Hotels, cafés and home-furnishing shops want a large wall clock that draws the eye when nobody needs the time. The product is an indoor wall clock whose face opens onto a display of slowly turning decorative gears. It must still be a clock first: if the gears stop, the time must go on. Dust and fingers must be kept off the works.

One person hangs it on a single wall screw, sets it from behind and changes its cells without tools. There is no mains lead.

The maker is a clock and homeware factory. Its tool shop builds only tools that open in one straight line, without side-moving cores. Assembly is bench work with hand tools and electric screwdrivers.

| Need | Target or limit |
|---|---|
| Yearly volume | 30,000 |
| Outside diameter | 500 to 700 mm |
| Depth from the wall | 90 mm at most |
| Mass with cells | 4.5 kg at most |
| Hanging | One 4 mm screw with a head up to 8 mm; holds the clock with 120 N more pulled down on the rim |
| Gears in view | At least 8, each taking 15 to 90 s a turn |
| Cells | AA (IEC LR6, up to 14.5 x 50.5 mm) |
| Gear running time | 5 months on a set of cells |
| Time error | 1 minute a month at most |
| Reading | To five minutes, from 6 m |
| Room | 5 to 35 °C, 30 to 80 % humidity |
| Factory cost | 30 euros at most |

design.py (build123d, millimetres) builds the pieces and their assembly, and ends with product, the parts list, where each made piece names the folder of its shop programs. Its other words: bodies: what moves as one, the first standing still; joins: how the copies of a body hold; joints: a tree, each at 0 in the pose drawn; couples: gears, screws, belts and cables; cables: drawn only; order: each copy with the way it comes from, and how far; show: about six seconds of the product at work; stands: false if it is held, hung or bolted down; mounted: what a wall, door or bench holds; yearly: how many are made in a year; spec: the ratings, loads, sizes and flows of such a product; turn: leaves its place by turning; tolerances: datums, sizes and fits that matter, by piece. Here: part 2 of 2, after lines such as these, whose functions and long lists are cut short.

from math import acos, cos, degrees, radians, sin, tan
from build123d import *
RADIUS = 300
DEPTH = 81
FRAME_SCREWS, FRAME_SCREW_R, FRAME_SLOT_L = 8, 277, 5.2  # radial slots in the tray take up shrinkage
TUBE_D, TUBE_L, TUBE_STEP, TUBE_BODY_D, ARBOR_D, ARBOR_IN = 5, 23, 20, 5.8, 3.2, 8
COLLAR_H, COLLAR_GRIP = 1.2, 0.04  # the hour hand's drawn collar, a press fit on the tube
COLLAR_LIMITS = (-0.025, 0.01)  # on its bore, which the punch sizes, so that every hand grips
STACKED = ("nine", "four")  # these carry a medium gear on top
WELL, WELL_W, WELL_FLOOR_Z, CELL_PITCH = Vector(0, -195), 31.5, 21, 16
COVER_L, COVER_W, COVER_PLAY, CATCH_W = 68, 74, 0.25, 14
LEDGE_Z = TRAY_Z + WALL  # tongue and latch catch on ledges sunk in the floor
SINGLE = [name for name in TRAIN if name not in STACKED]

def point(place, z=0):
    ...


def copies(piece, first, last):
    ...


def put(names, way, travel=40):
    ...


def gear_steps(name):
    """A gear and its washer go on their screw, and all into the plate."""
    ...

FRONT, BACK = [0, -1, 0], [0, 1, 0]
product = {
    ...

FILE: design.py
    "order": [
        {"group": "works", "steps": [
            {"put": ["Gear plate-1"]},
            put(["Gear motor-1", "Motor shaft-1"], BACK), put(copies("Screw", 1, 2), FRONT),
            put(["Drive pinion-1"], FRONT), *[step for n in (*SINGLE, *STACKED) for step in gear_steps(n)],
            put(["Rubber washer-1"], BACK), put(["Movement-1", "Hour tube-1", "Minute shaft-1"], BACK, 60),
            put(["Centre disc-1"], FRONT), put(["Brass washer-1"], FRONT), put(["Bushing nut-1"], FRONT)]},
        {"put": ["Tray-1"]},
        put(["Terminal-1", "Terminal-2", "Bridge contact-1"], BACK),
        put(["Hanger-1"], BACK), put(copies("Screw", 9, 10), BACK),
        put(["@works"], FRONT, 60), put(copies("Screw", 3, 8), FRONT, 60),
        put(["Dial-1"], FRONT), put(["Hour hand-1"], FRONT),
        {"group": "hand", "steps": [{"put": ["Minute hand-1"]}, put(["Counterweight-1"], BACK)]},
        put(["@hand"], FRONT), put(["Cap nut-1"], FRONT),
        {"group": "glazing", "steps": [{"put": ["Spacer-1"]}, put(["Foam tape-1"], FRONT), put(["Lens-1"], FRONT)]},
        put(["@glazing"], FRONT), put(["Frame-1"], FRONT, 90),
        put(copies("Frame screw", 1, FRAME_SCREWS), BACK, 80), put(copies("Cell", 1, 3), BACK, 50),
        {**put(["Cell cover-1"], [0, 0.5, 0.87], 30),
         "turn": {"at": point(WELL - (0, COVER_W / 2), LEDGE_Z), "axis": [1, 0, 0], "angle": -20}},
    ],
    "show": [{"move": {"minute": 720, "gear six": 900}, "seconds": 6, "steady": True}],
    "stands": False,
    "mounted": ["Hanger-1"],
    "tolerances": {"Hour hand": {"features": [{"at": [0, 0, 0], "d": TUBE_D - COLLAR_GRIP, "size": COLLAR_LIMITS}]}},
    "spec": {"size": [2 * RADIUS, DEPTH, 2 * RADIUS], "grams": 3970, "volts": 3, "watts": 0.0015, "run_hours": 4400,
             "loads": [{"on": "Frame-1", "newtons": 120, "way": [0, 0, -1]}]},  # with its own, four times the weight
}
